Hand-over after the customer visit

The customer moulds plastics for garden-tool brands and now wants a product of its own: a robotic lawn mower for private gardens, 20,000 a year. Owners won't bury a boundary wire, so it must find its way without one.

**Work**
- Mow 800 m² within a 12-hour day, recharges included, at 0.35 m/s.
- Run 2.5 hours on a charge. Budget 70 W mean draw.
- Cutting height adjustable at least from 35 to 50 mm, without the owner reaching underneath.
- Climb 30% slopes.

**What it meets**
- The customer already makes the dock. It gives 29.4 V and 2.5 A through two sprung contacts, 80 mm apart across the direction of travel, working 45 to 55 mm above the ground.
- The dock's roof leaves 520 mm of width and 310 mm of height. Its floor takes 750 mm of length.
- One person carries the mower with one hand: 15 kg at most.

**Abuse and safety**
- It lives outdoors in sun and rain: IP44.
- It runs into trees and furniture at mowing speed; allow 300 N on the middle of the nose.
- People will hit the emergency stop hard: 250 N, anywhere on it.
- Safety to IEC 60335-2-107, including what happens when somebody lifts the machine while it runs.

**Money and factory**
- Works cost no more than €320, without dock.
- They have no paint line, and the brand wants a bright colour against black.
- Seasonal staff assemble with hand screwdrivers.

# The design

## What the lawn and the dock settle

**Cutting width.** A run of 2.5 h, a charge of about 4.6 h with its slow end, and a second run fit into 12 hours. I count only these two runs, 5 h of mowing, and allow 30% for overlap and turns. 800 m² then needs 800 / (0.35 × 3,600 × 5 × 0.7) = 0.18 m of cut. I take 230 mm, which gives 1,014 m².

**Battery.** 29.4 V is seven lithium cells at 4.2 V. The run needs 70 × 2.5 = 175 Wh. Two strings of 3.0 Ah cells hold 151 Wh. Three hold 25.2 × 9.0 = 227 Wh, so the pack is 7S3P. Worn to 80%, it still holds 181 Wh; cheaper 2.6 Ah cells would then be down to 157 Wh, 10% short of the run.

**Load cases.** I design for 13 kg, or 128 N.
- 30% slope: 128 × 0.287 = 37 N, or 1.9 N m at each of two 210 mm wheels.
- Wheel dropping off a kerb: three times the full weight on one wheel, 383 N.
- Knock at 0.35 m/s: ½ × 13 × 0.35² = 0.80 J.

## Who drives, what cuts, what moves up and down

| Choice | Taken | Rejected | Why it loses |
|---|---|---|---|
| Drive | two front wheels, two rear casters | four driven wheels | two more gear motors and power stages against the €320 |
| Cutter | disc with three swinging blades | rigid bar | cannot fold back on a stone |
| Height | motor and disc rise together | raising the whole body | lifts 13 kg instead of under 2 kg |
| Guidance | satellite receiver with inertial sensor | buried wire | ruled out by the customer |

The large wheels lead, so they meet edges first. The battery stands ahead of their axle and offsets part of the cutter's weight, 170 mm behind it. I estimate three quarters of the weight on the driven wheels.

The two gear motors lie in line across the tub. With wheels and arches this comes to 463 mm, inside the dock's 520 mm, so no angle gear is needed.

## Keeping the wheel's load out of the gearbox

The bought gear motor is rated at 5 N m, of which I count 4.5, and gives 8 N m peak. The slope takes 1.9 N m, and rolling drag at a tenth of the weight adds 0.7 N m.

The tyre's middle lies 56.5 mm outside the gearbox face. A die-cast housing therefore carries the wheel shaft in two 6001 bearings, 13 mm apart between centres. The kerb case puts 383 × 26.5 / 13 = 780 N on the outer one, against a static rating of about 2.4 kN. The same case pulls two of the flange's screws with 383 × 56.5 / 46 / 2 = 235 N each.

The shaft slides over the gearbox's keyed 10 mm shaft. At 8 N m the key's flank bears 8,000 / 5.5 / (9.1 × 1.3) = 123 MPa, about half the yield of 303 stainless.

## Disc and lift

A 100 W brushless motor turns the disc directly at 2,800 rpm. It is bolted to a finned aluminium flange that leads its heat into the disc's draught. A shield reaches 4 mm below the blades; the standard asks for 3. It rises with them, so this holds at every height.

A stepper with a Tr8 × 2 screw moves the cutter 15 mm each way from 45 mm. It gives 120 N; the moving parts weigh under 20 N. The thread locks itself, so no brake is needed. One rod guides in two bushes. The other runs in a slot and only stops rotation, so the two cannot bind. A rubber bellows closes the opening in the tub.

## Knocks, lifting and the stop

The bumper slides 12 mm against two springs that rise together from 14 to 64 N: 39 N × 12 mm = 0.47 J. The braked wheels must take the other 0.33 J. Once the travel is used up, 300 N goes into two guides, 21 mm below the tub's floor. Each guide's heel bears 36 mm behind its screws, so each of its two screws is pulled with 150 × 21 / 36 / 2 = 44 N, and takes 75 N sideways.

When the tail is lifted, the caster stems drop 6 mm and magnets leave their sensors. A lifted nose shows in the inertial sensor and in the wheel current.

The stop button is hinged along its front, so a press anywhere swings it 3°. That is 1.9 mm at the switches, which open after 1.0 mm. Pegs inside its springs take the blow. With 250 N on a rear corner, the worst place, the nearer peg carries up to 250 × 56 / 37 × 85 / 72 = 447 N, or 33 MPa.

## Materials without a paint line

Each colour is its own moulding. At 20,000 a year the moulds pay for themselves, provided that walls have draft and slides are few.

| Pieces | Material | Process | What it asks of the shape |
|---|---|---|---|
| Shell, bezel, cap, button, wheel cover and ring | ASA, for sun | moulded | thinner skin round the shell's bosses against sink marks |
| Front frame, skirt, bumper | PP, for knocks | moulded | slides for lamp window, skirt grooves and niche |
| Tub, lid, wheel rims, shield | PP-GF30 | moulded | ribs; two slides for the tub's drive pads |
| Motor cup, lift frame, bridge, disc | PA6-GF30, for stiffness | moulded | bush bore reamed in line |
| Drive housing, cutter flange | aluminium A380 | die-cast | stock where seats are bored |
| Wheel and disc hubs | zinc | die-cast | a hexagon drives the plastic |
| Tyres | TPE | moulded over rims | parting between two rows of lugs |
| Wheel shaft | stainless 303 | turned, milled, broached | keyway runs out into a cross hole |
| Blades | stainless 420 | stamped, hardened, ground | flat strip |
| Motor plates | steel DC01 | stamped | flat |

Motors, battery, bearings, seals, connectors, guide rods and screws are bought. Most screws into plastic form their own threads and come in two diameters, 4.2 and 2.9 mm; blade screws and bumper pins go into brass inserts.

## Two dry rooms and the leads between them

Tub and lid close on a 4.5 mm sponge cord in a 3 mm groove, held by 16 screws. Display and receiver have a second dry room in the top panel, with its own cord. The stop button lies outside it, where rain drains away.

One 17-pin M12 plug joins body and chassis. Its loops let the body rise 200 mm to be unplugged. The cutter's leads have a bow for the lift's travel. Bumper and caster leads pass the lid in moulded grommets and end in waterproof plugs. On the main board the casters' plugs have a pitch of 2.5 mm and the bumper's 2 mm, so neither fits the other's header. With equal plugs a workshop changing the battery could swap them, and a lifted tail would then read as a knock and not stop the blades.

## Building it and getting back in

1. Fit charging contacts, lift and cutter motor to the tub, which comes with its caster bushes pressed in.
2. Push in the wheel drives from the sides; fit battery, main board and casters.
3. Close the lid and hang the bumper under the tub.
4. Build the body aside, plug it in, lower it and drive four screws from below.
5. Fit the wheels, then disc and blades last, for safe hands.

Blades change from below with one screw each. The battery needs body and lid off, so that is workshop work.

## Check against the note

| Target | Verdict |
|---|---|
| 800 m² in 12 h | 1,014 m² on paper; to be tested |
| 2.5 h at 70 W | 227 Wh for 175 on paper, 30% to spare; with cells worn to 80%, 25.2 × 9.0 × 0.8 = 181 Wh and only 4% to spare; to be tested, on worn cells too; the 70 W itself isn't shown, with a cutter rated at 100 W, so the mean draw in grass has to be measured; if too little is left, 3.5 Ah cells would hold 212 Wh when worn |
| 35 to 50 mm height | met: 30 to 60 mm |
| 30% slope | torque met; grip to be tested, since climbing unloads the front wheels; they need a friction of at least 0.3 / 0.75 = 0.40, and if wet grass gives less, deeper lugs or more weight in front |
| Dock contacts | met: 80 mm apart, 49.7 mm high |
| 750 × 520 × 310 mm | met: 678 × 463 × 273 mm |
| 15 kg, carried with one hand | 13 kg estimated, with a grip in the tail; weight and grip to be tested |
| IP44 | to be tested; against sun, the PP, PC and TPE outside still need UV-stabilised grades, not specified yet |
| 300 N on nose, 250 N on stop | to be tested; on paper each of the guides' screws is pulled with 44 N, and the worst-loaded peg sees 33 MPa against about 40 at the yield of ABS; the screws' hold and the bending of bumper and tray must be worked out first |
| IEC 60335-2-107 | guard depth 4 mm as drawn against 3, but the tolerances of shield and disc and the 0.9 mm that the blades' tips can droop, through their play on the screws, have to be added up; how soon the blades stop after a lift is to be worked out; the rest to be tested |
| No wire | to be tested under trees; the receiver also needs corrections by radio from a fixed reference antenna, which is a separate unit, not designed yet; does it count toward the €320? |
| €320 | not costed; two driven wheels and moulded structure serve it, but parts and labour must be priced before release |
| No paint line | met by coloured mouldings |
| Hand screwdrivers | partly met: most joints are screwed, but nuts, bearings, circlips, inserts and the wheel rings' weld need other tools. All that needs a press, circlip pliers, heat or a welder comes to the line in finished groups, at a price to be worked out; may the seasonal staff use spanners for the nuts? |

Weak spots, of which the last three stay open:
- About 116 mm stays uncut along each flank.
- At the lowest cut, a root between 26 and 49 mm high passes under bumper and tub and meets the shield. The push on shield, cup and rods has to be worked out, and the wheels' current must stop the drive.
- At the top speed of 0.6 m/s a knock carries 2.3 J and bottoms the bumper. The controller must keep to 0.35 m/s wherever it can hit something, or the bumper needs more travel.
- On the main board the two bumper plugs and the lift sensor's stay alike, and so do the two caster plugs, the three motors' phase plugs, the two wheel motors' Hall plugs, and the key's and the battery thermistor's, so a final test must catch swaps. It can't catch those made later in a workshop: these plugs need headers that differ, the key's and the thermistor's first.

design.py (build123d, millimetres) builds the pieces and their assembly, and ends with product, the parts list, where each made piece names the folder of its shop programs. Its other words: bodies: what moves as one, the first standing still; joins: how the copies of a body hold; joints: a tree, each at 0 in the pose drawn; stops: copies that meet at the end of a range; couples: gears, screws, belts and cables; followers: pushed along until they touch; rolls: how it runs on the floor; springs: their two ends; cables: drawn only; order: each copy with the way it comes from, and how far; show: about six seconds of the product at work; along: threaded on before the wire is fixed; slings: cloth or cord fast to two bodies; yearly: how many are made in a year; spec: the ratings, loads, sizes and flows of such a product; drives: what moves each axis; unit: two parts of one bought reducer or screw. Part 1 of 4:

FILE: design.py
"""Robotic lawn mower. x runs from nose to tail, z is up; the origin is on the lawn under the drive axle."""
import collections
import functools
import math

from build123d import *


CUT = Mode.SUBTRACT
KEEP = Mode.INTERSECT
SIDES = (-1, 1)  # left, right


def slope(degrees):
    return math.tan(math.radians(degrees))


def at_angle(r, degrees, x=0, y=0):
    return x + r * math.cos(math.radians(degrees)), y + r * math.sin(math.radians(degrees))


# ---------------------------------------------------------------- screws for plastics: size, pilot, clearance hole, boss
BIG, BIG_PILOT, BIG_HOLE, BIG_BOSS = 4.2, 3.3, 4.6, 9.0
SMALL, SMALL_PILOT, SMALL_HOLE, SMALL_BOSS = 2.9, 2.3, 3.2, 6.4
SEAT, PRESS = 8.4, 0.08  # a caster bush's seat: its length and its interference, which only keeps the bush until washers shut it in
GASKET_T, SQUEEZED = 1, 0.8  # flat seals, free and fitted
WASHER_T, MAGNET_D, MAGNET_T, MAGNET_SEAT = 1.2, 6, 3, 6.1
INSERT_M4, INSERT_M6 = (5.6, 8.1, 12), (8, 12.7, 13.6)  # heat-set inserts: hole, length, boss
CORNER_R, ROOT_R = 1.4, 0.7  # inside corners of mouldings: between walls, and at the roots of ribs and bosses

# ---------------------------------------------------------------- body
AXLE_Z = 105
TOP, SKIN_FOOT, SHELL_WALL = 257, 115, 2.8
TRIM_WALL = 3.0
LAP = SHELL_WALL + 0.4  # frame and skirt run on behind the shell
# Half of the skin, nose to tail: shoulder x, y, z, lean of the wall, rounding on the roof and on the wall, crown x, y, fullness of the roof
SKIN = [
    (-194, 0, 181, 3, 12, 10, 45, 0, 2.6),
    (-191, 63, 182, 3, 12, 10, 47, 24, 2.6),
    (-179, 128, 184, 4, 12, 10, 52, 47, 2.5),
    (-159, 175, 186, 4, 12, 10, 60, 63, 2.4),
    (-132, 202, 189, 3, 11, 9, 69, 72, 2.2),
    (-100, 208, 196, 2.5, 10, 8, 80, 78, 2.2),
    (-50, 208, 208, 2, 10, 7, 94, 83, 2.2),
    (0, 209, 218, 2, 10, 7, 111, 87, 2.4),
    (50, 209, 222, 2, 10, 7, 133, 90, 2.6),
    (100, 207, 222, 3, 14, 10, 160, 93, 2.6),
    (150, 204, 225, 6, 30, 16, 192, 96, 2.5),
    (220, 201, 230, 9, 36, 17, 242, 99, 2.5),
    (290, 195, 231, 14, 34, 16, 298, 102, 2.3),
    (352, 181, 233, 19, 30, 15, 358, 107, 1.8),
    (407, 147, 233, 21, 24, 15, 389, 99, 1.6),
    (433, 76, 233, 18, 20, 15, 395, 52, 1.6),
    (438, 0, 233, 17, 20, 15, 396, 0, 1.6)]
HUMP_R, HUMP_Y, HUMP_FADE, HUMP_BLEND, HUMP_X = 149, 196, 0.004, 14, 4
ARCH_X, ARCH_OPEN, ARCH_EDGE, ARCH_R, ARCH_TOE = 3, 127, 137, 139, 1.8
ARCH_Y, ARCH_SEAM_Y, ARCH_IN_Y = 226, 211, 176
BROW_Z, CHEEK_Z, BROW_Y, CHEEK_Y, CHEEK_R = 167, 131, 146, 170, 10
FLANK_SEAM = [(0, 138, 0), (214, 138, 26), (262, 202, 44), (500, 207, 0)]  # x, z, radius
FRAME_FOOT, FRAME_TOP = 100, 171
# Half of the nose's sill: x, y, height at which it starts to flare
SILL = [(-197, 0, 111), (-195, 63, 113), (-186, 130, 122), (-171, 180, 129), (-148, 217, 129), (-104, 219, 129), (-50, 219, 129)]
SKIRT_FOOT, SKIRT_BAND, SKIRT_TOP = 46, 87, 211
# Half of the skirt, in step with the skin's last rows: band x, y, height of the upper crease, height at which it starts to flare
SKIRT = [(50, 224, 100, 96), (100, 224, 100, 96), (152, 224, 100, 96), (224, 224, 96, 92), (296, 223, 186, 116), (376, 214, 190, 127), (456, 185, 190, 127),
         (467, 86, 190, 127), (468, 0, 190, 127)]
CREASE, CREASE_STEP = [(100, 90, 0), (268, 90, 26), (304, 192, 24), (500, 193, 0)], 0.9  # x, z, radius; above it the skirt lies a step deeper
SKIRT_GROOVES = (61, 67.5, 74, 80.5)
BUMPER_FOOT, BUMPER_BAND, BUMPER_TOP, BUMPER_END, BUMPER_SHELF = 57, 87, 97, -124, 11
BUMPER = [(-211, 0), (-208, 60), (-199, 120), (-186, 175), (-176, 218), (-143, 221), (-100, 224), (-60, 227)]
BUMPER_GROOVES, BUMPER_GROOVE_END = (63, 69, 75, 81), -150
GLIDE_X, GLIDE_Y, GLIDE_W, GLIDE_TOP = -186, 116, 14, 98.5  # pads on the bumper's shelf
HOOD_X0, HOOD_X1, HOOD_LIP, HOOD_W0, HOOD_W1, HOOD_DEEP, HOOD_T, HOOD_CREASE = -173, -94, 9, 58, 49, 1.4, 1.2, -116
FRAME_SCREWS = [(-172, -62), (-172, 62), (-150, -145), (-150, 145)]
SKIRT_SCREWS = [(175, -186), (175, 186), (345, -165), (345, 165), (415, -62), (415, 62)]
ARCH_SCREWS = [(112, -186), (112, 186)]  # level with those of the skirt
BODY_MOUNTS = [(-75, -148, 205), (-75, 148, 205), (235, -148, 224), (235, 148, 224)]
SINK_RELIEF = 0.8  # the shell is thinner by this round each boss, so that its face doesn't sink
NICHE_X, NICHE_W, NICHE_FLOOR, NICHE_TOP, GRIP_X0, GRIP_X1, KEY_X, KEY_TAIL = 410, 96, 135, 188, 426, 439, 436, 26  # carrying handle and safety key in the tail

# ---------------------------------------------------------------- top panel
PANEL_WALL, PLATEAU = 2.5, 264
LEDGE = TOP - PANEL_WALL
PANEL_HALF = [(52, 0, 150), (60, 77, 48), (210, 90, 900), (383, 98, 26), (394, 0, 400)]
PLATEAU_HALF = [(69, 0, 110), (80, 70, 42), (210, 85, 900), (379, 94, 22), (391, 0, 380)]
CAP_X, CAP_D, CAP_TOP = 316, 128, 272
BUTTON_X0, BUTTON_X1, BUTTON_W, BUTTON_TOP = 101, 142, 98, 273
LENS_X0, LENS_X1, LENS_W, LENS_T = 145, 243, 108, 1.5
LENS_GATE_X = LENS_X0 + 0.3  # its straight edge stands back in the seat, for what is left of the gate
LCD_X, LCD_L, LCD_W = 187, 44, 82
KEYS = [(224, 16 * k) for k in range(-2, 3)]
STATUS_X, LED_LEGS = 58, 4.4
LAMP_Z, LAMP_W, LAMP_H, LAMP_X = 143, 78, 28, -188
BUTTON_FOOT, PANEL_BOARD_Z, TRAY_FLOOR = PLATEAU - PANEL_WALL - 3, 250, 234
BUTTON_MID, BUTTON_RIBS = 123, 6
BUTTON_R = 0.5  # its inside corners, within the gap to the bezel
# The stop button swings on two trunnions, so a press anywhere on it opens both switches
HINGE_X, HINGE_Y, HINGE_D, BUTTON_SWING, BUTTON_WEBS = 86, 33.2, 5, 3, (22, 30.6)
BUTTON_SPRINGS = [(BUTTON_MID, side * 36) for side in SIDES]
STOP_SWITCHES = [(BUTTON_MID, side * 12) for side in SIDES]
SWITCH_H, SWITCH_TRAVEL, SWITCH_GAP = 8.8, 2.2, 0.2  # a stop switch opens 0.8 into its travel
SPRING_SEAT, BUTTON_ROOF, BUTTON_SPRING = 246, BUTTON_TOP - 2.2, (6.2, 0.6)  # the spring's outside and wire
STOP_BOARD_Z, STOP_BOARD_HOLES = 244, [(66, 0), (BUTTON_MID, 0)]
STOP_PLUGS = {"main board": ("JWPF double", 8, 97, 0), "lamp": ("JWPF", 2, 80, -12.5), "key": ("JWPF", 4, 80, 12.5)}  # series, ways, x, y
PANEL_SCREWS = [(x, side * y) for x, y in ((108, 59), (190, 70), (270, 72), (356, 74)) for side in SIDES]
PANEL_BOARD_HOLES = [(x, side * y) for x, y in ((163, 48), (234, 46)) for side in SIDES]
CAP_SCREWS = [at_angle(52, a, CAP_X) for a in (60, 180, 300)]
CAP_RING_D, CAP_RING_CORD = 120, 2
BEZEL_GATE = (*at_angle(50, 150, CAP_X), PLATEAU + 3)
NAV_D, NAV_HOLES, ANTENNA_D = 100, [at_angle(44, a) for a in (60, 180, 300)], 60
PANEL_PLUG, NAV_PLUG, RAIN_PLUG = (232, -26), (0, 38), (234, 26)
RAIN = [(364, 49.5), (358, 56)]  # rain probes
TRAY_TOP = LEDGE - SHELL_WALL
# A wall of the tray and a sponge cord in the bezel close a dry room round display and receiver
DRY_X, DRY_TOP, DRY_CORD, DRY_SQUEEZED, DRY_VENT = 153, 258.8, 3, 2, (300, 20)
DRY_HALF = [(DRY_X, 59, 10), (372, 65, 10)]
NOTCH_Y, NOTCH_W, NOTCH_FOOT, NOTCH_Z = -24, 13, 240, 245  # where the leads enter it
NOTCH_LEADS = {"panel": (3.2, NOTCH_Y + 2.6), "navigation": (3.5, NOTCH_Y - 2.6)}  # diameter, y
LAMP_SCREW, LAMP_SEAT, LAMP_BACK, LAMP_ROW, LAMP_PADS = 30.5, -2.8, -12, 5.4, 21

# ---------------------------------------------------------------- drive wheels; z runs outward from the rim's web
WEB_Y = 216.5
WHEEL_D, WHEEL_IN, WHEEL_OUT, LUGS, LUG_H = 210, -46, 10.5, 36, 4
RING_OD, RING_ID, RIM_R = 194, 169, 97.5
SPOKES, SPOKE_R0, SPOKE_R1, SPOKE_W0, SPOKE_W1 = 11, 34, 80, 11, 17
HOOKS, HOOK_R, HOOK_W, BARB_Z = 4, 89, 10.5, -3.05
HUB_AF, HUB_L = 17, 16.5

# ---------------------------------------------------------------- wheel drives; z runs outward from the gearbox's face
DRIVE_Y, PLATE_T, FLANGE, FLANGE_T, FLANGE_PITCH = 141.8, 2.66, 60, 3.5, 46
PAD_STOP = 7  # collars on the tub that take the screws' force off the gasket
GEAR_D, GEAR_L, GEAR_PCD, GEAR_PILOT, GEAR_PILOT_L, MOTOR_L, GEAR_SHAFT, GEAR_OUT = 42, 50, 35, 25, 4.5, 48, 10, 22
KEY_W, KEY_L, KEY_TOP, KEYWAY_TOP = 3, 12, 6.2, 6.5  # parallel key DIN 6885; tops from the axis
SHAFT_D, TRACK_D, FLAT_X, SHAFT_HEAD, SHAFT_START = 12, 11.9, 4.5, 18, 5  # the bearings slip over the seal's track
RING_D, RING_CORD, RING_GROOVE = 48, 1.5, 1.15  # O-ring under the housing
BEARING_OD, BEARING_SEAT, BEARING_W, BEARING_Z = 28, 27.98, 8, (26, 39)  # 6001 in a seat N7
SPACER_D, SPACER_WALL = 15.875, 1.6  # 5/8 inch tube
CLIP_Z, SEAL_Z, HOUSING_END = BEARING_Z[1] + BEARING_W, 49.5, 57
SHAFT_END = WEB_Y - DRIVE_Y - 3
FLAT_Z, HUB_THREAD, HUB_DRILL, CENTRE_D, LEAD_IN = 57.5, 14, 18, 7, 0.6
SOCKET_D, SOCKET_DEEP, RELIEF_D, RELIEF_Z = 10.2, 18, 4, 21  # the keyway runs out into a cross hole
GEAR_SCREWS = [at_angle(GEAR_PCD / 2, 45 + 90 * k) for k in range(4)]
FLANGE_SCREWS = [(a * FLANGE_PITCH / 2, b * FLANGE_PITCH / 2) for a in SIDES for b in SIDES]

# ---------------------------------------------------------------- chassis
WALL, TUB_FOOT, TUB_FLOOR, TUB_RIM = 3.0, 52, 95, 150
TUB_HALF = [(-146, 130, 25), (222, 130, 40), (290, 84, 40), (376, 84, 25)]
SUMP_HALF = [(-139, 81, 10), (-42, 81, 8), (-42, 140, 0), (41, 140, 0)]
TUB_RIBS = [((44, 74), (300, 74)), ((100, 30), (100, 127.6)), ((170, 54), (170, 127.6)), ((214, 54), (214, 127.2))]
LID_RIBS = [((-142, 60), (78, 60), 0), ((-40, 0), (-40, 126), 0), ((40, 0), (40, 126), 0), ((148, 47), (370, 47), 1), ((180, 0), (180, 124.5), 1)]  # under the low or the high roof
GROOVE_W, GROOVE_DEEP, CORD_D, PAD_Y = 5.2, 3, 4.5, 141
LUG_OUT, LUG_DEEP, GUSSET_DEEP = 11.5, 14, 30
LUGS_HALF = [(-146, 55, 180), *((x, 130, 90) for x in (-116, -50, 50, 130, 204)), (345, 84, 90), (376, 40, 0)]  # on the tub's outline, and the way outward
LID_LUGS = [(x, side * y, side * way) for x, y, way in LUGS_HALF for side in SIDES]
LID_SCREWS = [at_angle(LUG_OUT, way, x, y) for x, y, way in LID_LUGS]
LID_LOW, LID_HIGH, LID_RAMP = 188, 225, (85, 140)
LID_GROMMETS, VENT, SOCKET_AT = [(-120, 0, LID_LOW), (10, 0, LID_LOW)], (345, 0), (0, -32)
GROMMET_LEADS = [(2.5, 0, -3), (2.5, 0, 3)]  # diameter, x, y
SOCKET_FACE, SOCKET_TAIL, PLUG_TURN, PLUG_ARM = 4, 19, 21.5, 29  # M12 connector in an M16 hole, from its seat
CONTACT_Y, CONTACT_L, CONTACT_W, CONTACT_T, STUD_PITCH = 40, 60, 16, 1.52, 36
BOARD_Z, BOARD_X0, BOARD_X1, BOARD_W, PCB = 138, -62, 68, 204, 1.6
BOARD_HOLES = [(-55, -95), (-55, 95), (61, -95), (61, 0), (61, 95)]
HALL_L, HALL_W, HALL_PITCH, HALL_LEAD = 38, 16, 30, 2.6
# keyed plugs on the main board: series, ways, x, y, turn
BRIDGES = {"left": -60, "cutter": 0, "right": 60}  # y of each motor's power stage
PLUGS = {
    "battery": ("XT30", 2, -54, 0, 90), "charger": ("VH", 2, -53, -20, 90), "thermistor": ("PH", 2, -55, 18, 90),
    "left bumper": ("PH", 3, -55, -80, 90), "right bumper": ("PH", 3, -55, 42, 90),
    "key": ("PH", 2, -36, -96, 0), "navigation": ("PH", 8, -18, -96, 0), "panel": ("PH", 10, 8, -96, 0), "left caster": ("XH", 3, 30, -96, 0),
    "right caster": ("XH", 3, 30, 96, 0), "lift home": ("PH", 3, 14, 96, 0), "lift motor": ("PH", 4, -20, 96, 0),
    **{f"{motor} phases": ("VH", 3, 50, y, 90) for motor, y in BRIDGES.items()},
    **{f"{motor} Hall": ("PH", 6 if motor == "cutter" else 5, 62, y + 17, 90) for motor, y in BRIDGES.items()}}
PLUG_SIZES = {"PH": (2, 1.9, 4.5, 8), "XH": (2.5, 2.4, 5.75, 9.8), "VH": (3.96, 0, 8.5, 16.5), "XT30": (5, 0.2, 5.2, 18), "side": (2, 1.9, 9.6, 4.8),
              "JWPF": (2, 3.1, 8.5, 22), "JWPF double": (1, 3.9, 12.6, 22)}  # pitch, extra length, width, height
PIN_HOLES, FUSE_AT, FUSE_PINS = {"VH": 1.7, "XT30": 1.8, "fuse": 1.8}, (-39, 2.5), (9.9, 3.4)  # a mini blade fuse
FUSE_POST = (-39, 11)  # bears the board when the fuse is pushed in

# battery: a cased pack of 7 cells in series and 3 in parallel
PACK_X, PACK_L, PACK_W, PACK_H, PACK_R = -100, 62, 142, 78, 10
PACK_TOP = TUB_FOOT + WALL + PACK_H
CLAMP_Z, CLAMP_Y = PACK_TOP + 2, 92

# bumper guides
GUIDE_Y, GUIDE_Z, GUIDE_X0, GUIDE_X1, GUIDE_HEEL = 104, 74, -150, -130, -85
BUMPER_TRAVEL = 12  # of the 0.8 J at 0.35 m/s the springs can take 0.47 J, and the braked wheels 0.6 J after the first 3 mm
GUIDE_SCREW_X, GUIDE_SCREW_Y = -121, 15
PIN_X, PIN_D, PIN_L, GUIDE_HALL_X, GUIDE_HALL_Z = -180, 8, 50, -156, 99
BUMPER_MAGNET_X, BUMPER_MAGNET_Z = -169, 86
BUMPER_RIBS = [(63, -170), (GUIDE_Z, PIN_X - 1), (BUMPER_MAGNET_Z, -170)]  # z, x of the rear edge
BUMPER_SPRING = (12, 1.2)  # outside, wire
GUIDE_SCREWS = [(GUIDE_SCREW_X, side * GUIDE_Y + end * GUIDE_SCREW_Y) for side in SIDES for end in SIDES]

# casters: the wheel is as large as can swing all round inside the skirt with 3 mm to spare
CASTER_X, CASTER_Y, CASTER_D, CASTER_W, CASTER_LUGS, TRAIL, CASTER_DROP = 304, 145, 84, 58, 20, 25, 6
CASTER_POSE = -70
CASTER_CROWN, CASTER_SEAT = 3, 35  # the tread stands on its middle, so it swivels without scrubbing
ARM_D, ARM_BEND, ARM_LEG, ARM_RUN_Z, ARM_TIP = 9.525, 12, 41, 101, 16.5  # 3/8 inch rod
BUSH_BORE, BUSH_OD, BUSH_FLANGE, BUSH_T, BUSH_L = 9.85, 12.7, 17.5, 1.2, 9.5  # pressed in, it leaves the plated rod 0.25 of play
SOCKET_Z0, SOCKET_Z1, CASTER_HUB, CASTER_HALL_Z = 122.2, 172, 15, 189
STEM_TOP = SOCKET_Z1 + BUSH_T + CASTER_DROP

# ---------------------------------------------------------------- cutter and lift; x from the disc's axis
CUTTER_X, CUT_Z, LIFT, CUT_D = 170, 45, 15, 230
BLADE_L, BLADE_W, BLADE_T, BLADE_EYE = 35, 18, 0.61, 9
BLADE_R = CUT_D / 2 - BLADE_L + BLADE_EYE
DISC_R, DISC_Z, DISC_HUB_Z, DISC_AF, DISC_HUB_L = 99, CUT_Z + 1.2, 50, 13, 16
SHIELD_R, CUP_Z, CUP_TOP, CUP_D = 124, 77, 176, 68
SHIELD_FOOT, SHIELD_TOP, SHIELD_BORE = CUT_Z - 4, 72.4, 101  # the guard reaches 4 under the blades; IEC 60335-2-107 asks for 3
COMB_SLOTS, COMB_PITCH, COMB_W, COMB_TOP = 19, 6.5, 8, CUT_Z + 6  # slots let the grass in at the front, and no finger; pitch in degrees
COMB_RIB_T, COMB_RIB_FROM, COMB_RIB_TO = 2.4, 80, SHIELD_R + 3  # a rib over each tooth keeps it off the blades when it meets a root or stone
SHIELD_SCREWS = [at_angle(56, 90 * k) for k in range(4)]
COOLER_R, COOLER_SQUARE, COOLER_FINS, CUTTER_HEADS = 62, 41, 16, 74.5  # the cutter flange, and the seat of its screws
PILOT_SEAT, PILOT_DEEP, CUTTER_SEAL, SEAL_DEEP = 25.1, 2.7, 22, 10.5  # its bores, from the motor's face
CUTTER_D, CUTTER_L, CUTTER_PCD, CUTTER_PILOT, MOTOR_SHAFT, MOTOR_FLAT = 57, 70, 38, 25, 8, 7
CUTTER_SCREWS = [at_angle(CUTTER_PCD / 2, 45 + 90 * k) for k in range(4)]
WELL_D, WELL_TOP, FRAME_Z, FRAME_BORE = 104, 136.1, 138, 83
BEAD_R, BEAD_H = 53.5, 0.4  # a narrow bead on the well bites into the bellows' flange
ROD_D, ROD_X, ROD_Y, ROD_Z0, ROD_Z1, SLEEVE_Z0, SLEEVE_Z1 = 8, 62, 30, 131, 216, 157, 191
LIFT_BUSH_D, FORK_W, FORK_L = 10, 8.3, 9.6  # one rod guides, in two bushes; the other only stops the turn, in a slot
BRIDGE_Z, ROD_CAP, ROD_THREAD = SLEEVE_Z1 + 1 + LIFT, 2.5, 10
LEAD_X, LEAD, LEAD_L, NEMA, NEMA_L, NEMA_PITCH, NUT_PCD = 85, 2, 67, 42.3, 34, 31, 16
FRAME_POSTS = [(x, side * y) for x, y in ((-48, 48), (44, 50), (82, 56)) for side in SIDES]
BRIDGE_POSTS = [(114, side * 30) for side in SIDES]
NEMA_SCREWS = [(a * NEMA_PITCH / 2, b * NEMA_PITCH / 2) for a in SIDES for b in SIDES]
HOME_X = 47
# Ribs over and under the cup's arm, and a collar on its rim, carry a push on the shield to the rods
CUP_RIB_T, CUP_RIB_FOOT, CUP_RIB_TOP, COLLAR_X = 2.7, SLEEVE_Z0 + 8, SLEEVE_Z1 - 3, -20
CUP_RIBS = [((28, 14), (ROD_X - 5, ROD_Y - 2.4)), ((12, 31), (ROD_X - 4, ROD_Y + 4))]  # those at +y, from the cup to the sleeve


# ================================================================ shapes that many pieces use
def both(half):
    """Corners of a whole outline, anticlockwise, from those of its half at +y, nose to tail."""
    return [(x, -y, r) for x, y, r in half] + [c for c in half[::-1] if c[1]]


def oblong(x0, x1, y0, y1, r=0):
    return [(x0, y0, r), (x1, y0, r), (x1, y1, r), (x0, y1, r)]


def outline(corners, z=0, grow=0):
    """A wire through corners (x, y, radius), anticlockwise, moved outward by grow."""
    spots, arcs = [Vector(x, y, z) for x, y, _ in corners], []
    for k, spot in enumerate(spots):
        a, b = (spot - spots[k - 1]).normalized(), (spots[(k + 1) % len(spots)] - spot).normalized()
        turn = math.atan2(a.cross(b).Z, a.dot(b))
        out = Vector(a.Y + b.Y, -a.X - b.X).normalized()
        spot += out * (grow / math.cos(turn / 2))
        r = corners[k][2] and max(corners[k][2] + math.copysign(1, turn) * grow, 0.3)
        run = r * abs(math.tan(turn / 2))
        arcs.append((spot - a * run, spot - out * math.copysign(r / math.cos(turn / 2) - r, turn), spot + b * run))
    edges = []
    for k, arc in enumerate(arcs):
        edges.append(Edge.make_line(arcs[k - 1][2], arc[0]))
        if corners[k][2]:
            edges.append(Edge.make_three_point_arc(*arc))
    return Wire(edges)


def stack(corners, *levels):
    """A solid over an outline, through levels (z, grow)."""
    return Solid.make_loft([outline(corners, z, grow) for z, grow in levels], ruled=True)


def block(corners, z0, z1, grow=0, draft=1.0):
    """An outline at z0, drawn to z1 and narrowing by its draft."""
    if not draft:
        return Solid.extrude(Face(outline(corners, z0, grow)), (0, 0, z1 - z0))
    return stack(corners, (z0, grow), (z1, grow - abs(z1 - z0) * slope(draft)))


def turned(*profile):
    """A solid about z from a closed profile of (radius, z)."""
    return Solid.revolve(Face(Wire.make_polygon([(r, 0, z) for r, z in profile])), 360, Axis.Z)


def peg(d, z0, z1, draft=1.0):
    """A boss or core pin: d across at z0, narrowing toward z1."""
    return turned((0, z0), (d / 2, z0), (d / 2 - abs(z1 - z0) * slope(draft), z1), (0, z1))


def rod(d, z0, z1):
    return peg(d, z0, z1, 0)


def pilot(d, z0, z1):
    """The hole for a thread-forming screw, with a lead-in at z0."""
    way = math.copysign(1, z1 - z0)
    return turned((0, z0), (d / 2 + 0.6, z0), (d / 2 + 0.06, z0 + way * 0.6), (d / 2 + 0.06 - abs(z1 - z0) * slope(0.5), z1), (0, z1))


def rib(a, b, z0, z1, t=2.0, draft=0.6):
    """A rib from a to b in plan, t thick at z0."""
    a, b = Vector(*a), Vector(*b)
    side = Vector(a.Y - b.Y, b.X - a.X).normalized() * (t / 2)
    return block([(p.X, p.Y, 0) for p in (a - side, b - side, b + side, a + side)], z0, z1, draft=draft)


def pedestal(floor, top, wall=2.5, neck=14):
    """A tall screw boss: hollow from beneath the floor that it stands on. Gives its body and what is cored out of it."""
    d = BIG_BOSS + 2 * wall
    body = peg(d, top - neck, floor + 1, -1).fuse(peg(BIG_BOSS + 0.2, top - neck, top, 0.6))
    core = peg(d - 2 * wall, top - neck - wall, floor - 1, -1)
    return body, [core.fillet(CORNER_R, at_level(core.edges(), top - neck - wall)), pilot(BIG_PILOT, top, top - neck + 0.5)]


def tower(floor, top, bore, hole, wall=2.5):
    """A screw well: the head goes up inside it and bears under its top. Gives its body and what is cored out of it."""
    return peg(bore + 2 * wall, top, floor + 1, -1), [peg(bore, top - 3, floor - 1, -1), peg(hole + 0.2, top - 3.5, top + 1)]


def bush_seats(d, z0, z1, deep, lead=0.5, tight=PRESS):
    """Seats for a bush at each end of a hole, with lead-ins; between them the hole narrows to where its core pins meet."""
    r, middle = (d - tight) / 2, (z0 + z1) / 2
    end = lambda z, way: [(r + 0.4, z), (r, z + lead * way), (r, z + deep * way)]
    return turned((0, z0), *end(z0, 1), (r - 0.4, middle), *end(z1, -1)[::-1], (0, z1))


def hexagon(across_flats):
    return [(*at_angle(across_flats / math.sqrt(3), 60 * k), 0.8) for k in range(6)]


def tube(bore, d, z0, z1, edge=0):
    """A ring, its outer edges broken by edge."""
    outer = [(d / 2 - edge, z0), (d / 2, z0 + edge), (d / 2, z1 - edge), (d / 2 - edge, z1)] if edge else [(d / 2, z0), (d / 2, z1)]
    return turned((bore / 2, z0), *outer, (bore / 2, z1))


def flatted(d, flat, z0, z1):
    """A shaft with one flat, toward +x."""
    return rod(d, z0, z1) - block(oblong(flat - d / 2, d, -d, d), z0, z1, draft=0)


def across(corners, y0=-300, y1=300, grow=0):
    """A side outline of (x, z, radius), drawn along y."""
    return Solid.extrude(Plane.XZ.offset(-y0) * Face(outline(corners, 0, grow)), (0, y1 - y0, 0))


def along_x(x, y, z):
    """A place whose z points to the tail."""
    return Plane((x, y, z), x_dir=(0, 1, 0), z_dir=(1, 0, 0)).location


def cord(corners, z, grow, d):
    """A ring of round cord along an outline."""
    path = outline(corners, z, grow)
    return Solid.sweep(Face(Wire.make_circle(d / 2, Plane(path @ 0, z_dir=path % 0))), path)


def band(corners, z0, z1, t, draft=1.0):
    """A wall along an outline, t thick at z0."""
    return block(corners, z0, z1, t / 2, draft) - block(corners, z0, z1, -t / 2, -draft)


def flipped(solid):
    return solid.mirror(Plane.XZ)


def sharp_edges(part, inside=True):
    """The edges at which a solid's faces meet in an inside corner, or in an outside one."""
    met, edges = {}, ShapeList()
    for face in part.faces():
        for edge in face.edges():
            if edge in met:
                a, b = face.normal_at(edge @ 0.5), met[edge].normal_at(edge @ 0.5)
                if a.get_angle(b) > 50 and (a.cross(b).dot(edge % 0.5) > 0) != inside:
                    edges.append(edge)
            met[edge] = face
    return edges


def at_level(edges, *heights):
    return edges.filter_by(lambda edge: any(all(abs((edge @ u).Z - z) < 0.01 for u in (0, 0.5, 1)) for z in heights))


# ================================================================ the skin
def blend(four, u):
    weights = ((1 - u) ** 3, 3 * u ** 3 - 6 * u * u + 4, -3 * u ** 3 + 3 * u * u + 3 * u + 1, u ** 3)
    return [sum(w * v for w, v in zip(weights, column)) / 6 for column in zip(*four)]


def station(rows, t, ys=(1,)):
    """The fair curve drawn by a table's rows, its control points, at t; the table is mirrored past its ends."""
    last = len(rows) - 1
    k = math.floor(t)
    row = lambda i: rows[i] if 0 <= i <= last else [-v if j in ys else v for j, v in enumerate(rows[-i if i < 0 else 2 * last - i])]
    return blend([row(i) for i in range(k - 1, k + 3)], t - k)


def outward(rows, t):
    a, b = station(rows, t - 0.01), station(rows, t + 0.01)
    return Vector(a[1] - b[1], b[0] - a[0]).normalized()


def steps(a, b, count):
    return [a + (b - a) * k / count for k in range(count + 1)]


def wall_point(t, z, depth=0):
    x, y, shoulder, lean = station(SKIN, t)[:4]
    return Vector(x, y, z) + outward(SKIN, t) * (slope(lean) * (shoulder - z) - depth * math.hypot(1, slope(lean)))


def humped(x, y, z):
    """The roof's height, blended into the hump over the drive wheel."""
    r, x = max(HUMP_R - HUMP_FADE * max(0, HUMP_Y - y) ** 2, 0), abs(x - HUMP_X)
    near = min(x, 0.8 * r)
    hump = AXLE_Z + math.sqrt(r * r - near * near) - (x - near) * 4 / 3
    return max(z, hump) + max(HUMP_BLEND - abs(z - hump), 0) ** 3 / (6 * HUMP_BLEND ** 2)


@functools.cache
def meridian(t):
    """Points of the skin at t, from the crown over the shoulder down to its foot."""
    x, y, shoulder, _, on_roof, on_wall, cx, cy, full = station(SKIN, t, (1, 7))

    def roof(s):
        u, v = cx + (x - cx) * s, cy + (y - cy) * s
        return Vector(u, v, humped(u, abs(v), TOP - (TOP - shoulder) * (0.16 * s + 0.84 * s ** full)))

    edge, corner = 1 - on_roof / math.hypot(x - cx, y - cy), roof(1).Z
    net = [roof(edge * s) for s in (0, 0.15, 0.3, 0.45, 0.59, 0.72, 0.83, 0.93, 1)] + [wall_point(t, corner)]
    net += [wall_point(t, corner - on_wall - (corner - on_wall - SKIN_FOOT) * s) for s in (0, 0.12, 0.35, 0.65, 1)]
    net = [tuple(p) for p in (net[0] * 2 - net[1], *net, net[-1] * 2 - net[-2])]
    return [Vector(*blend(net[k:k + 4], u)) for k in range(len(net) - 3) for u in (0, 0.5)] + [Vector(*net[-2])]


def fair(points):
    return Edge.make_spline(points, parameters=list(range(len(points))))


@functools.cache
def skin(depth=0):
    """The body's outside as one solid, or what lies depth inside it."""
    lines = []
    for t in steps(0, len(SKIN) - 1, 64):
        line, before, after = meridian(t), meridian(t - 0.02), meridian(t + 0.02)
        down = [line[min(k + 1, len(line) - 1)] - line[max(k - 1, 0)] for k in range(len(line))]
        line = [p - (b - a).cross(d).normalized() * depth for p, a, b, d in zip(line, before, after, down)]
        lines.append([Vector(line[0].X, line[0].Y, TOP - depth), *line[1:-1], wall_point(t, SKIN_FOOT - depth, depth)])
    rings = []
    for half in zip(*lines):
        ways = [Vector(0, half[1].Y, 0), Vector(0, -half[-2].Y, 0)]
        edge = Edge.make_spline(list(half), ways, parameters=list(range(len(half))), scale=False)
        rings.append(Wire([edge, edge.mirror(Plane.XZ)]))
    return Solid.make_loft(rings)


def horseshoe(lines):
    """A solid through level curves; lines run from the middle of the U out to its end at +y, each from foot to top."""
    rings = []
    for half in zip(*lines):
        points = [Vector(p.X, -p.Y, p.Z) for p in half[:0:-1]] + list(half)
        rings.append(Wire([fair(points), Edge.make_line(points[-1], points[0])]))
    return Solid.make_loft(rings, ruled=True)


def band_point(rows, t, z, foot, depth=0):
    return Vector(*station(rows, t)[:2], z) - outward(rows, t) * (depth + (z - foot) * slope(2))


def nose(depth=0):
    lines = []
    for t in steps(0, 5, 20):
        flare = station(SILL, t)[2]
        lines.append([band_point(SILL, t, FRAME_FOOT - 9 - depth, FRAME_FOOT, depth), band_point(SILL, t, FRAME_FOOT + 6 - depth / 5, FRAME_FOOT, depth),
                      wall_point(t, flare - depth / 5, LAP + depth), wall_point(t, FRAME_TOP - depth, LAP + depth)])
    return horseshoe(lines)


def tail(depth=0, top=SKIRT_TOP):
    lines, first, lap = [], len(SKIN) - len(SKIRT), LAP - CREASE_STEP + depth
    for t in steps(len(SKIRT) - 1, 1, 42):
        crease, flare = station(SKIRT, t)[2:]
        knee = wall_point(first + t, crease, lap)
        heel = knee + outward(SKIN, first + t) * ((crease - flare) * slope(11)) - Vector(0, 0, crease - flare + depth / 4)
        lines.append([band_point(SKIRT, t, SKIRT_FOOT - depth, SKIRT_FOOT, depth), band_point(SKIRT, t, SKIRT_BAND - depth / 4, SKIRT_FOOT, depth),
                      heel, knee, wall_point(first + t, top, lap)])
    return horseshoe(lines)


def bow(depth=0):
    """The bumper leaves its mould toward the nose, so foot and top close in that way."""
    levels = [(BUMPER_FOOT - depth, 0, 1, -0.6), (BUMPER_BAND - depth / 3, 0, 1, 0), (BUMPER_TOP - 3 - depth * 0.8, 6, 0.55, 0.6), (BUMPER_TOP - depth, BUMPER_SHELF + 4, 0.3, 0.6)]
    drafted = lambda p, draft: p + Vector(0, 0, (p.X - BUMPER_END) * slope(draft))
    return horseshoe([[drafted(band_point(BUMPER, t, z, BUMPER_FOOT, depth * share + back), draft) for z, back, share, draft in levels] for t in steps(0, 6, 24)])


def grooved(rows, ts, foot, heights):
    """What stands proud of a band, with a vee dipping into it at each height."""
    levels = [(foot - 9, -1)] + [level for z in heights for level in ((z - 1.5, -1), (z - 0.3, 1), (z + 0.3, 1), (z + 1.5, -1))] + [(heights[-1] + 9, -1)]
    return horseshoe([[band_point(rows, t, z, foot, depth) for z, depth in levels] for t in ts])


def arch_line(r, y, lean=0.0, toe=0.0):
    """A wheel arch's outline: round over the axle, its legs spreading for draft. Its plane leans in at the top and toes in at the front."""
    spot = lambda x, z: Vector(ARCH_X + x, y - (z - AXLE_Z) * slope(lean) + x * slope(toe), z)
    x, z = at_angle(r, 2, 0, AXLE_Z)
    foot = x + (z + 9) * slope(2)
    corners = [spot(-x, z), spot(-foot, -9), spot(foot, -9), spot(x, z)]
    return Wire([Edge.make_three_point_arc(corners[-1], spot(0, AXLE_Z + r), corners[0]), *(Edge.make_line(a, b) for a, b in zip(corners, corners[1:]))])


def arch_way(r, y0=-300, y1=300):
    return Solid.extrude(Face(arch_line(r, y0)), (0, y1 - y0, 0))


def arch(depth=0):
    lines = [arch_line(ARCH_EDGE - depth, ARCH_Y - depth, 1, ARCH_TOE), arch_line(ARCH_R - depth, ARCH_SEAM_Y), arch_line(ARCH_R - depth, ARCH_IN_Y - depth, -1)]
    return Solid.make_loft(lines, ruled=True)


PANEL, PLATEAU_LINE = both(PANEL_HALF), both(PLATEAU_HALF)
HOOD = both([(HOOD_X0, 0, 300), (HOOD_X0 + 4, HOOD_W0, 3), (HOOD_X1, HOOD_W1, 8)])
HOOD_RECESS = both([(HOOD_X0 - HOOD_LIP, 0, 300), (HOOD_X0 - HOOD_LIP + 4, HOOD_W0 + 1, 3), (HOOD_X1, HOOD_W1, 8)])
PANEL_WAY = both([(88, 12, 0), (78, 19, 3), (78, 64, 12), (210, 80, 300), (378, 86, 18)])
GATE_X = 80


def roof_z(x, y):
    """The height of the shell's underside."""
    return max(p.Z for p, _ in skin(SHELL_WALL).find_intersection_points(Axis((x, y, 0), (0, 0, 1))))


# ================================================================ body
def cheek_corners():
    """What rounds the shell's lower corner ahead of each wheel arch."""
    (x0, z0), (x1, z1) = (at_angle(ARCH_R + 0.3, 180 - degrees, ARCH_X, AXLE_Z) for degrees in (math.degrees(math.asin((CHEEK_Z - 0.2 - AXLE_Z) / ARCH_R)), 18))
    corner = [(x0 - 15, z0 - 5, 0), (x1 + 5, z0 - 5, 0), (x1 + 5, z1, 0), (x1, z1, 0), (x0, z0, CHEEK_R), (x0 - 15, z0, 0)]
    return [across(corner, side * CHEEK_Y, side * 240) for side in SIDES]


def make_shell():
    brow = [(-CHEEK_Y - 90, 90, 0), (CHEEK_Y + 90, 90, 0), (CHEEK_Y + 90, CHEEK_Z, 0), (CHEEK_Y, CHEEK_Z, 12), (BROW_Y, BROW_Z, 12),
            (-BROW_Y, BROW_Z, 12), (-CHEEK_Y, CHEEK_Z, 12), (-CHEEK_Y - 90, CHEEK_Z, 0)]
    bosses = [(x, y, FRAME_TOP) for x, y in FRAME_SCREWS] + [(x, y, SKIRT_TOP) for x, y in SKIRT_SCREWS + ARCH_SCREWS] + BODY_MOUNTS
    with BuildPart() as room:
        add(skin(SHELL_WALL))
        add([(Pos(x, y) * peg(BIG_BOSS + 5, z, TOP)) & skin(SHELL_WALL - SINK_RELIEF) for x, y, z in bosses])
        # the wall keeps its thickness under the hood panel
        add(block(HOOD_RECESS, 175, TOP, grow=1.4, draft=-1) - skin(SHELL_WALL + HOOD_DEEP), mode=CUT)
        # bosses for frame, skirt and chassis; ledge for the top panel
        add([Pos(x, y) * peg(BIG_BOSS - 0.6, z, TOP, -0.6) for x, y, z in bosses] + [block(PANEL, LEDGE - SHELL_WALL, TOP, grow=2.8, draft=-3)], mode=CUT)
    with BuildPart() as shell:
        add(skin())
        add(room.part, mode=CUT)
        # lower edge: brow, wheel arches, flanks
        add(Solid.extrude(Plane.YZ.offset(-260) * Face(outline(brow)), (200, 0, 0)).fuse(arch_way(ARCH_R + 0.6, 190, 300), arch_way(ARCH_R + 0.6, -300, -190), across([(0, 90, 0), (500, 90, 0), *FLANK_SEAM[::-1]])), mode=CUT)
        add(cheek_corners(), mode=CUT)
        # recesses for the hood panel and the top panel; the sprue stands on a pad
        hood = block(HOOD_RECESS, 175, TOP, grow=0.1, draft=-0.6) - skin(HOOD_DEEP)
        top = block(PANEL, LEDGE, TOP + 1, grow=0.3, draft=-2).fuse(block(PANEL_WAY, TOP, LEDGE - 9, draft=2), Pos(STATUS_X, 0) * peg(6.6, TOP, LEDGE - 9))
        add([hood, top - Pos(GATE_X, 0) * peg(6, LEDGE - 1, TOP, 2), *(Pos(x, y) * pilot(BIG_PILOT, z, roof_z(x, y)) for x, y, z in bosses)], mode=CUT)
    return shell.part


def make_hood_panel():
    with BuildPart() as panel:
        add(block(HOOD, 175, TOP, draft=1))
        add(skin(), mode=KEEP)
        add(skin(HOOD_T), mode=CUT)
        add(block(oblong(HOOD_CREASE - 0.3, HOOD_CREASE + 0.3, -HOOD_W0, HOOD_W0), 205, 245, draft=-1) - Pos(0, 0, -0.3) * skin(), mode=CUT)  # crease across it
    return panel.part


def lamp_line(grow=0):
    return oblong(-LAMP_W / 2 - grow, LAMP_W / 2 + grow, -LAMP_H / 2 - grow, LAMP_H / 2 + grow, 4 + grow)


LAMP = Plane((LAMP_X, 0, LAMP_Z), x_dir=(0, -1, 0), z_dir=(-1, 0, slope(1.5))).location  # z points ahead; it leans back with the nose


def lamp_window(ahead=9):
    return LAMP * stack(lamp_line(), (ahead, 2.5 + 0.6 * ahead), (0, 2.5)).fuse(block(lamp_line(-2), 1, LAMP_SEAT, draft=4))


def front_frame_blank():
    """The frame before its lamp window is cut."""
    with BuildPart() as frame:
        add(nose())
        add(arch_way(ARCH_R - 1.5), mode=CUT)
        add(block(both([(-167, 0, 400), (-160, 85, 300), (-140, 138, 60), (-127, 183, 0), (-60, 185, 0)]), FRAME_TOP - 9, FRAME_TOP + 1, draft=-3), mode=CUT)
        # wheel arches, each with a screw well on its back
        at, (well, cores) = Pos(*ARCH_SCREWS[1]), tower(FRAME_TOP, SKIRT_TOP, 9.4, BIG_HOLE)
        trim = arch().fuse(at * well).cut(arch(TRIM_WALL), arch_way(ARCH_OPEN, 200, 240), *(at * core for core in cores))
        add([trim, flipped(trim)])
        # the flat seat behind the lamp window
        seat = LAMP * block([(-46, -20, 0), (46, -20, 0), (47, 32, 0), (-47, 32, 0)], LAMP_SEAT, 12, draft=0)
        add(nose(TRIM_WALL) - seat, mode=CUT)
        add(across([(-260, -20, 0), (200, -20, 0), (200, SKIRT_FOOT, 0), (0, SKIRT_FOOT, 0), (0, FRAME_FOOT, 0), (-260, FRAME_FOOT, 0)]), mode=CUT)
        with Locations(*FRAME_SCREWS):
            add(peg(BIG_HOLE + 0.3, FRAME_TOP - 4, FRAME_TOP + 1, 2), mode=CUT)
    return frame.part


def make_front_frame():
    with BuildPart() as frame:
        add(front_frame_blank())
        add(lamp_window(), mode=CUT)
    return frame.part


def skirt_grooves():
    return block(oblong(120, 500, -250, 250), SKIRT_GROOVES[0] - 4, SKIRT_GROOVES[-1] + 4, draft=0) - grooved(SKIRT, steps(len(SKIRT) - 1, 1, 42), SKIRT_FOOT, SKIRT_GROOVES)


def niche():
    """Room for a hand and for the safety key; it opens toward the tail, and its floor falls that way."""
    rise = (KEY_X - NICHE_X) * slope(1)
    return along_x(NICHE_X, 0, 0) * block(oblong(-NICHE_W / 2, NICHE_W / 2, NICHE_FLOOR + rise, NICHE_TOP, 2), 0, 110, draft=-1)


KEY_SEAT = Pos(KEY_X, 0, NICHE_FLOOR) * Rot(0, 1, 0)


def skirt_blank():
    """The skirt before its grooves and its niche are cut."""
    half = NICHE_W / 2
    walls = block(oblong(NICHE_X - 3.3, 480, -half - 3.4, half + 3.4, 3), SKIRT_TOP, NICHE_FLOOR - 9, draft=0.6) & KEY_SEAT * block(oblong(-60, 60, -60, 60), -TRIM_WALL, 90, draft=0)
    well = lambda x0, x1, z: block(oblong(x0, x1, 0.6 - half, half - 0.6, 2), z, SKIRT_TOP + 1, draft=-1)
    with BuildPart() as skirt:
        add(tail())
        add(across([*CREASE, (500, 230, 0), (100, 230, 0)]) - tail(CREASE_STEP, SKIRT_TOP + 1), mode=CUT)
        add(tail(TRIM_WALL + 0.6, SKIRT_TOP - TRIM_WALL) - walls, mode=CUT)
        add(arch_way(ARCH_R + 0.5), mode=CUT)
        add(block(oblong(60, 146, -250, 250), 150, SKIRT_TOP + 1, draft=-1), mode=CUT)
        add(block(both([(80, 177, 0), (260, 174, 300), (362, 150, 50), (402, 70, 200), (406, 0, 300)]), SKIRT_TOP - 9, SKIRT_TOP + 1, draft=3), mode=CUT)
        with Locations(*SKIRT_SCREWS):
            add(peg(BIG_HOLE + 0.3, SKIRT_TOP - 4, SKIRT_TOP + 1, 2), mode=CUT)
        # the handle's grip is a channel across the niche, with room for the fingers behind it
        add([well(NICHE_X + 0.5, GRIP_X0, NICHE_TOP - 3), well(GRIP_X0 + 3.2, GRIP_X1 - 3.2, NICHE_TOP + 3.4), well(GRIP_X1, 480, NICHE_TOP - 3)], mode=CUT)
        add(Pos(KEY_X, 0) * peg(19.6, NICHE_FLOOR - 4, NICHE_FLOOR + 1), mode=CUT)
    return skirt.part


def make_skirt():
    with BuildPart() as skirt:
        add(skirt_blank())
        add([skirt_grooves(), niche()], mode=CUT)
    return skirt.part


def bumper_grooves():
    return block(oblong(-240, BUMPER_GROOVE_END, -250, 250), BUMPER_GROOVES[0] - 4, BUMPER_GROOVES[-1] + 4, draft=0) - grooved(BUMPER, steps(0, 6, 24), BUMPER_FOOT, BUMPER_GROOVES)


def glide_pads(depth=0):
    pad = block(oblong(depth - GLIDE_W / 2, GLIDE_W / 2 - depth, BUMPER_TOP - 2.6 - depth, GLIDE_TOP - depth), depth, 20, draft=-0.6)
    return [along_x(GLIDE_X, side * GLIDE_Y, 0) * pad for side in SIDES]


def make_bumper():
    hole, deep, boss = INSERT_M6
    with BuildPart() as room:
        add([bow(TRIM_WALL), *glide_pads(2.5)])
        # three ribs carry a knock on the middle out to the guides
        add([along_x(x, 0, z) * block(oblong(-200, 200, -0.9, 0.9), 0, -45, draft=-0.6) for z, x in BUMPER_RIBS], mode=CUT)
        for side in SIDES:
            # boss for the guide pin, a post for the magnet, and a stop each side of the spring that meets the guide's side walls
            at, stop = along_x(PIN_X, side * GUIDE_Y, GUIDE_Z), GUIDE_X0 - BUMPER_TRAVEL - PIN_X
            stops = [block(oblong(y - 1.1, y + 1.1, BUMPER_RIBS[0][0] - GUIDE_Z, BUMPER_RIBS[-1][0] - GUIDE_Z), stop, -40, draft=-0.6) for y in (-11, 11)]
            web = block(oblong(-0.9, 0.9, BUMPER_RIBS[0][0] - GUIDE_Z, BUMPER_MAGNET_Z - GUIDE_Z), -1, -30, draft=-0.6)
            tie = block(oblong(-11, 11, -1.6, 1.6), -0.5, -30, draft=-0.6)  # the middle rib is thicker from the boss to the stops
            add([at * shape for shape in (peg(boss, 0, -30, -0.6), web, tie, *stops)], mode=CUT)
            add(along_x(BUMPER_MAGNET_X, side * GUIDE_Y, BUMPER_MAGNET_Z) * peg(SMALL_BOSS, 0, -40, -0.6), mode=CUT)
    with BuildPart() as bumper:
        add([bow(), *glide_pads()])
        add(room.part, mode=CUT)
        add(block(both([(-188, 0, 500), (-176, 130, 200), (-156, 192, 20), (-60, 200, 0)]), BUMPER_TOP - 4.5, GLIDE_TOP + 1, draft=3), mode=CUT)
        add(block(oblong(BUMPER_END, 0, -250, 250), BUMPER_FOOT - 5, BUMPER_TOP + 1, draft=1), mode=CUT)
        add(bumper_grooves(), mode=CUT)
        for side in SIDES:
            with Locations(along_x(PIN_X, side * GUIDE_Y, GUIDE_Z)):
                add([rod(hole, 0, -deep), peg(hole - 0.6, -deep, -16.8)], mode=CUT)
            with Locations(along_x(BUMPER_MAGNET_X, side * GUIDE_Y, BUMPER_MAGNET_Z)):
                add(pilot(SMALL_PILOT, 0, -27.5), mode=CUT)
    return bumper.part


def bumper_guide_blank():
    """Two webs under a plate, before the pin's slots are cut. A knock is borne by the plate's heel, well behind the screws."""
    plate, foot = TUB_FLOOR - WALL, GUIDE_Z - 10
    webs = lambda r: oblong(GUIDE_X0, GUIDE_X1, -12, 12, r)
    with BuildPart() as guide:
        add(block(oblong(GUIDE_HALL_X - 5, GUIDE_HEEL, -21, 21, 4), TUB_FLOOR, plate, draft=2))
        add(block(webs(1), plate, foot, grow=(plate - GUIDE_Z - 6.5) * slope(0.6), draft=0.6))
        add(block(webs(2.6 + CORNER_R), foot, plate, grow=-2.6, draft=0.6), mode=CUT)
        for side in SIDES:
            add(rib((GUIDE_X1 - 1.5, side * 8.8), (GUIDE_HEEL - 3, side * 8.8), plate, plate - 12, 2.6))
        fillet(sharp_edges(guide.part), ROOT_R)
        with Locations(*[(GUIDE_SCREW_X, side * GUIDE_SCREW_Y) for side in SIDES]):
            add(peg(BIG_HOLE + 0.2, plate, TUB_FLOOR), mode=CUT)
        with Locations((GUIDE_HALL_X, -HALL_PITCH / 2), (GUIDE_HALL_X, HALL_PITCH / 2)):
            add([peg(SMALL_BOSS, TUB_FLOOR, GUIDE_HALL_Z), peg(SMALL_BOSS, plate, plate - 3.4)])
            add(pilot(SMALL_PILOT, GUIDE_HALL_Z, plate - 1.6), mode=CUT)
    return guide.part


def pin_way(x0=GUIDE_X0 - 1):
    """A slot, so that a knock on one corner can slew the bumper."""
    wide, high = PIN_D / 2 + 0.6, PIN_D / 2 + 0.15
    return along_x(0, 0, GUIDE_Z) * block(oblong(-wide, wide, -high, high, PIN_D / 2), x0, GUIDE_X1 + 0.5, draft=0)


def make_bumper_guide():
    with BuildPart() as guide:
        add(bumper_guide_blank())
        add(pin_way(), mode=CUT)
    return guide.part


def make_lamp_lens():
    with BuildPart() as lens:
        add(stack(lamp_line(), (0, 0), (2, -0.1), (2.6, -0.8)))
        add(stack(oblong(3 - LAMP_W / 2, LAMP_W / 2 - 3, -1, 1), (2.6, 0), (2.1, -0.5)), mode=CUT)  # groove between its two halves
        with Locations((-LAMP_SCREW, 0), (LAMP_SCREW, 0)):
            add(peg(SMALL_BOSS - 0.4, 0, LAMP_BACK + 3, 0.6))
            add(pilot(SMALL_PILOT + 0.1, LAMP_BACK + 3, 0), mode=CUT)  # wider in polycarbonate
    return lens.part

def make_reflector():
    """Two bright troughs behind the lens, each with a slot for its LEDs."""
    seat = LAMP_SEAT
    with BuildPart() as reflector:
        add(block(lamp_line(1), seat, seat - 1.6, draft=2))
        add(block(lamp_line(-2.5), seat - 1, LAMP_BACK, draft=3))
        for y in (-LAMP_ROW, LAMP_ROW):
            add(stack(oblong(-25.5, 25.5, y - 4.6, y + 4.6, 1), (seat, 0), (LAMP_BACK, -2)), mode=CUT)
        with Locations((-LAMP_SCREW, 0), (LAMP_SCREW, 0)):
            add([block(oblong(-3.5, 3.5, -9, 9, 2), seat, LAMP_BACK + 2.8), peg(SMALL_HOLE + 0.2, seat, LAMP_BACK)], mode=CUT)
    return reflector.part


# ================================================================ top panel
BUTTON = both([(BUTTON_X0, 0, 200), (BUTTON_X0 + 6, BUTTON_W / 2, 14), (BUTTON_X1, BUTTON_W / 2, 5)])
LENS = both([(LENS_X0, LENS_W / 2 - 3, 2), (LENS_X1 - 3, LENS_W / 2, 22), (LENS_X1 + 1, 0, 300)])
LCD_WAY = oblong(LCD_X - LCD_L / 2, LCD_X + LCD_L / 2, -LCD_W / 2, LCD_W / 2, 2)
DRY = both(DRY_HALF)
PLUNGER_TOP = STOP_BOARD_Z + PCB + SWITCH_H
PEG_D, PEG_TOP = 4.4, SPRING_SEAT + 10  # pegs inside the button's springs; they meet at the end of its swing


def make_bezel():
    under, groove, dam = PLATEAU - PANEL_WALL, DRY_TOP + DRY_SQUEEZED, CAP_RING_D / 2 + 0.2
    with BuildPart() as bezel:
        add(block(PANEL, LEDGE, TOP, draft=2))
        add(stack(PLATEAU_LINE, (TOP, 0), (PLATEAU - 1, -4), (PLATEAU, -6)))
        add(stack(PLATEAU_LINE, (LEDGE - 1, -0.8), (under, -6)), mode=CUT)
        fillet(at_level(sharp_edges(bezel.part), under), CORNER_R)
        fillet(at_level(sharp_edges(bezel.part), TOP), ROOT_R)
        # wall of the dry room; the stop button rests against a collar
        add([band(DRY, under + 0.5, DRY_TOP - 1.5, DRY_CORD + 3.8), block(BUTTON, under + 0.5, BUTTON_FOOT, grow=2.6, draft=1)])
        fillet(at_level(sharp_edges(bezel.part), under), ROOT_R)
        add(block(BUTTON, under - 4, PLATEAU + 1, grow=0.7, draft=0.6), mode=CUT)
        # seat of the display lens, 1.5 deep
        add(block(LENS, under + 0.5, groove - 0.2, grow=2, draft=3))
        add(block(LENS, PLATEAU + 1, PLATEAU - LENS_T, grow=0.35, draft=2), mode=CUT)
        add(block(LCD_WAY, PLATEAU, under - 3, draft=2), mode=CUT)
        with Locations(*KEYS):
            add(peg(5.5, PLATEAU, under - 3, 2), mode=CUT)
        # groove of the dry room's cord
        add(band(DRY, DRY_TOP - 2, groove, DRY_CORD + 0.55), mode=CUT)
        fillet(at_level(sharp_edges(bezel.part), groove), ROOT_R)
        # two pads keep the button's trunnions in their saddles
        with Locations((HINGE_X, -HINGE_Y), (HINGE_X, HINGE_Y)):
            add(peg(6, under + 0.5, BUTTON_FOOT + HINGE_D / 2 + 0.1, 2))
        with Locations((CAP_X, 0)):
            add(peg(ANTENNA_D + 26, PLATEAU + 1, under - 1, 2), mode=CUT)
            add(turned((dam - 2, PLATEAU), (dam, PLATEAU), (dam - 0.04, PLATEAU + 2.5), (dam - 0.5, PLATEAU + 3), (dam - 1.9, PLATEAU + 3)))  # spigot of the cap's O-ring
        fillet(at_level(sharp_edges(bezel.part), PLATEAU), ROOT_R)
        add(Pos(BEZEL_GATE) * peg(4, -3, 0, 2))  # pad of the sprue, under the cap
        with Locations(*CAP_SCREWS):
            add(peg(SMALL_BOSS + 4, under + 0.5, under - 2))
            add([peg(SMALL_BOSS + 0.3, PLATEAU + 1, under), peg(SMALL_HOLE + 0.2, under, under - 3)], mode=CUT)
        with Locations(*RAIN):
            add(rod(3, PLATEAU + 1, under - 1), mode=CUT)
        with Locations((STATUS_X, 0)):
            add(peg(6, TOP + 1, LEDGE - 1), mode=CUT)
        with Locations(*PANEL_SCREWS):
            add(peg(SMALL_BOSS, under + 0.5, TRAY_TOP - 3, 0.6))
            add(pilot(SMALL_PILOT, TRAY_TOP - 3, under), mode=CUT)
    return bezel.part


def make_display_lens():
    with BuildPart() as lens:
        add(block([(max(x, LENS_GATE_X), y, r) for x, y, r in LENS], PLATEAU - LENS_T, PLATEAU, draft=2))
    return lens.part


def make_status_light():
    with BuildPart() as light:
        add(stack(oblong(-4, 4, -10, 10, 3.5), (TOP, 0), (TOP + 1.6, -0.06), (TOP + 2.6, -0.7), (TOP + 3.2, -2)))
        add(peg(5.6, TOP, TOP - 5.5, 0.6))
        add(turned((0, TOP - 5.5), (2.2, TOP - 5.5), (1.8, TOP - 5), (1.7, TOP + 0.8), (0, TOP + 0.8)), mode=CUT)  # its LED enters from below
    return light.part


def make_cap():
    r, screws = CAP_D / 2, [(x - CAP_X, y) for x, y in CAP_SCREWS]
    with BuildPart() as cap:
        add(turned((0, CAP_TOP), (r / 2, CAP_TOP - 0.1), (r - 0.3, CAP_TOP - 1), (r, PLATEAU + 3.5), (r + 1.47, PLATEAU + 1.5), (r + 1.5, PLATEAU),
                   (r - 2, PLATEAU), (r - 2.8, CAP_TOP - 3.2), (r / 2, CAP_TOP - 2.3), (0, CAP_TOP - 2.2)))
        fillet(cap.edges().filter_by(GeomType.CIRCLE).filter_by(lambda e: abs(e.radius - r + 0.3) < 0.01), 1.8)
        fillet(sharp_edges(cap.part), 1)
        with Locations(*screws):
            add(peg(SMALL_BOSS, CAP_TOP - 2, PLATEAU - PANEL_WALL, 0.6))
        fillet(sharp_edges(cap.part), ROOT_R)
        with Locations(*screws):
            add(pilot(SMALL_PILOT, PLATEAU - PANEL_WALL, CAP_TOP - 2.1), mode=CUT)
    return cap.part


def trunnion(y0, y1):
    """A pin along y that lies in the mould's parting; each half of it has draft."""
    room = oblong(-HINGE_D, HINGE_D, y0, y1)
    halves = [(Pos(0, 0, -way * 0.03) * Rot(90, 0, 0) * rod(HINGE_D, -60, 60)) & block(room, 0, way * HINGE_D, draft=2) for way in SIDES]
    return [Pos(HINGE_X, 0, BUTTON_FOOT) * half for half in halves]


def make_stop_button():
    key = stack(BUTTON, (BUTTON_FOOT, 0.1), (PLATEAU + 1, 0), (BUTTON_TOP - 3.4, -0.6), (BUTTON_TOP - 1.6, -1.5), (BUTTON_TOP - 0.5, -2.8), (BUTTON_TOP, -4.6))
    below = key.fuse(block(oblong(HINGE_X - 5, BUTTON_X1, -HINGE_Y, HINGE_Y), BUTTON_FOOT, STOP_BOARD_Z, draft=0))
    with BuildPart() as button:
        add(key)
        # its flange runs forward to the trunnions, and four webs stiffen it
        add([block(BUTTON, BUTTON_FOOT, BUTTON_FOOT - 1.6, grow=4.2, draft=2),
             block(oblong(HINGE_X, BUTTON_X0 + 1, -BUTTON_WEBS[1], BUTTON_WEBS[1]), BUTTON_FOOT, BUTTON_FOOT - 1.6, draft=2)])
        fillet(sharp_edges(button.part), BUTTON_R)
        add(stack(BUTTON, (BUTTON_FOOT - 2, -1.8), (PLATEAU + 1, -2), (BUTTON_TOP - 3.6, -2.9), (BUTTON_ROOF, -4.6)), mode=CUT)
        for side in SIDES:
            add(trunnion(*sorted((side * (BUTTON_WEBS[0] - 2), side * (HINGE_Y + 3.5)))))
            add([rib((HINGE_X - 1.5, side * y), (BUTTON_MID - BUTTON_RIBS, side * y), BUTTON_TOP - 2, BUTTON_FOOT - 7, 2.3) & below for y in BUTTON_WEBS])
        # two cross ribs carry a blow on the middle out to the pegs
        add([rib((x, -BUTTON_W / 2), (x, BUTTON_W / 2), BUTTON_TOP - 2, BUTTON_FOOT + 2, 1.5) & key for x in (BUTTON_MID - BUTTON_RIBS, BUTTON_MID + BUTTON_RIBS)])
        # the middle of its face lies a little lower, as a thumb rest
        add(stack(oblong(BUTTON_X0 - 9, BUTTON_X1 + 9, -28, 28), (BUTTON_TOP + 0.5, 1), (BUTTON_TOP - 0.4, 0)), mode=CUT)
        for x, y in STOP_SWITCHES:
            add(rib((x - BUTTON_RIBS, y), (x + BUTTON_RIBS, y), BUTTON_TOP - 2, PLUNGER_TOP + SWITCH_GAP, 2.4))
        fillet(sharp_edges(button.part).filter_by_position(Axis.Z, BUTTON_FOOT + 1, BUTTON_TOP - 1), BUTTON_R)
        with Locations(*BUTTON_SPRINGS):
            add(peg(PEG_D, BUTTON_TOP - 2, PEG_TOP + (BUTTON_MID + 2 - HINGE_X) * slope(BUTTON_SWING), 0.6))
    return button.part
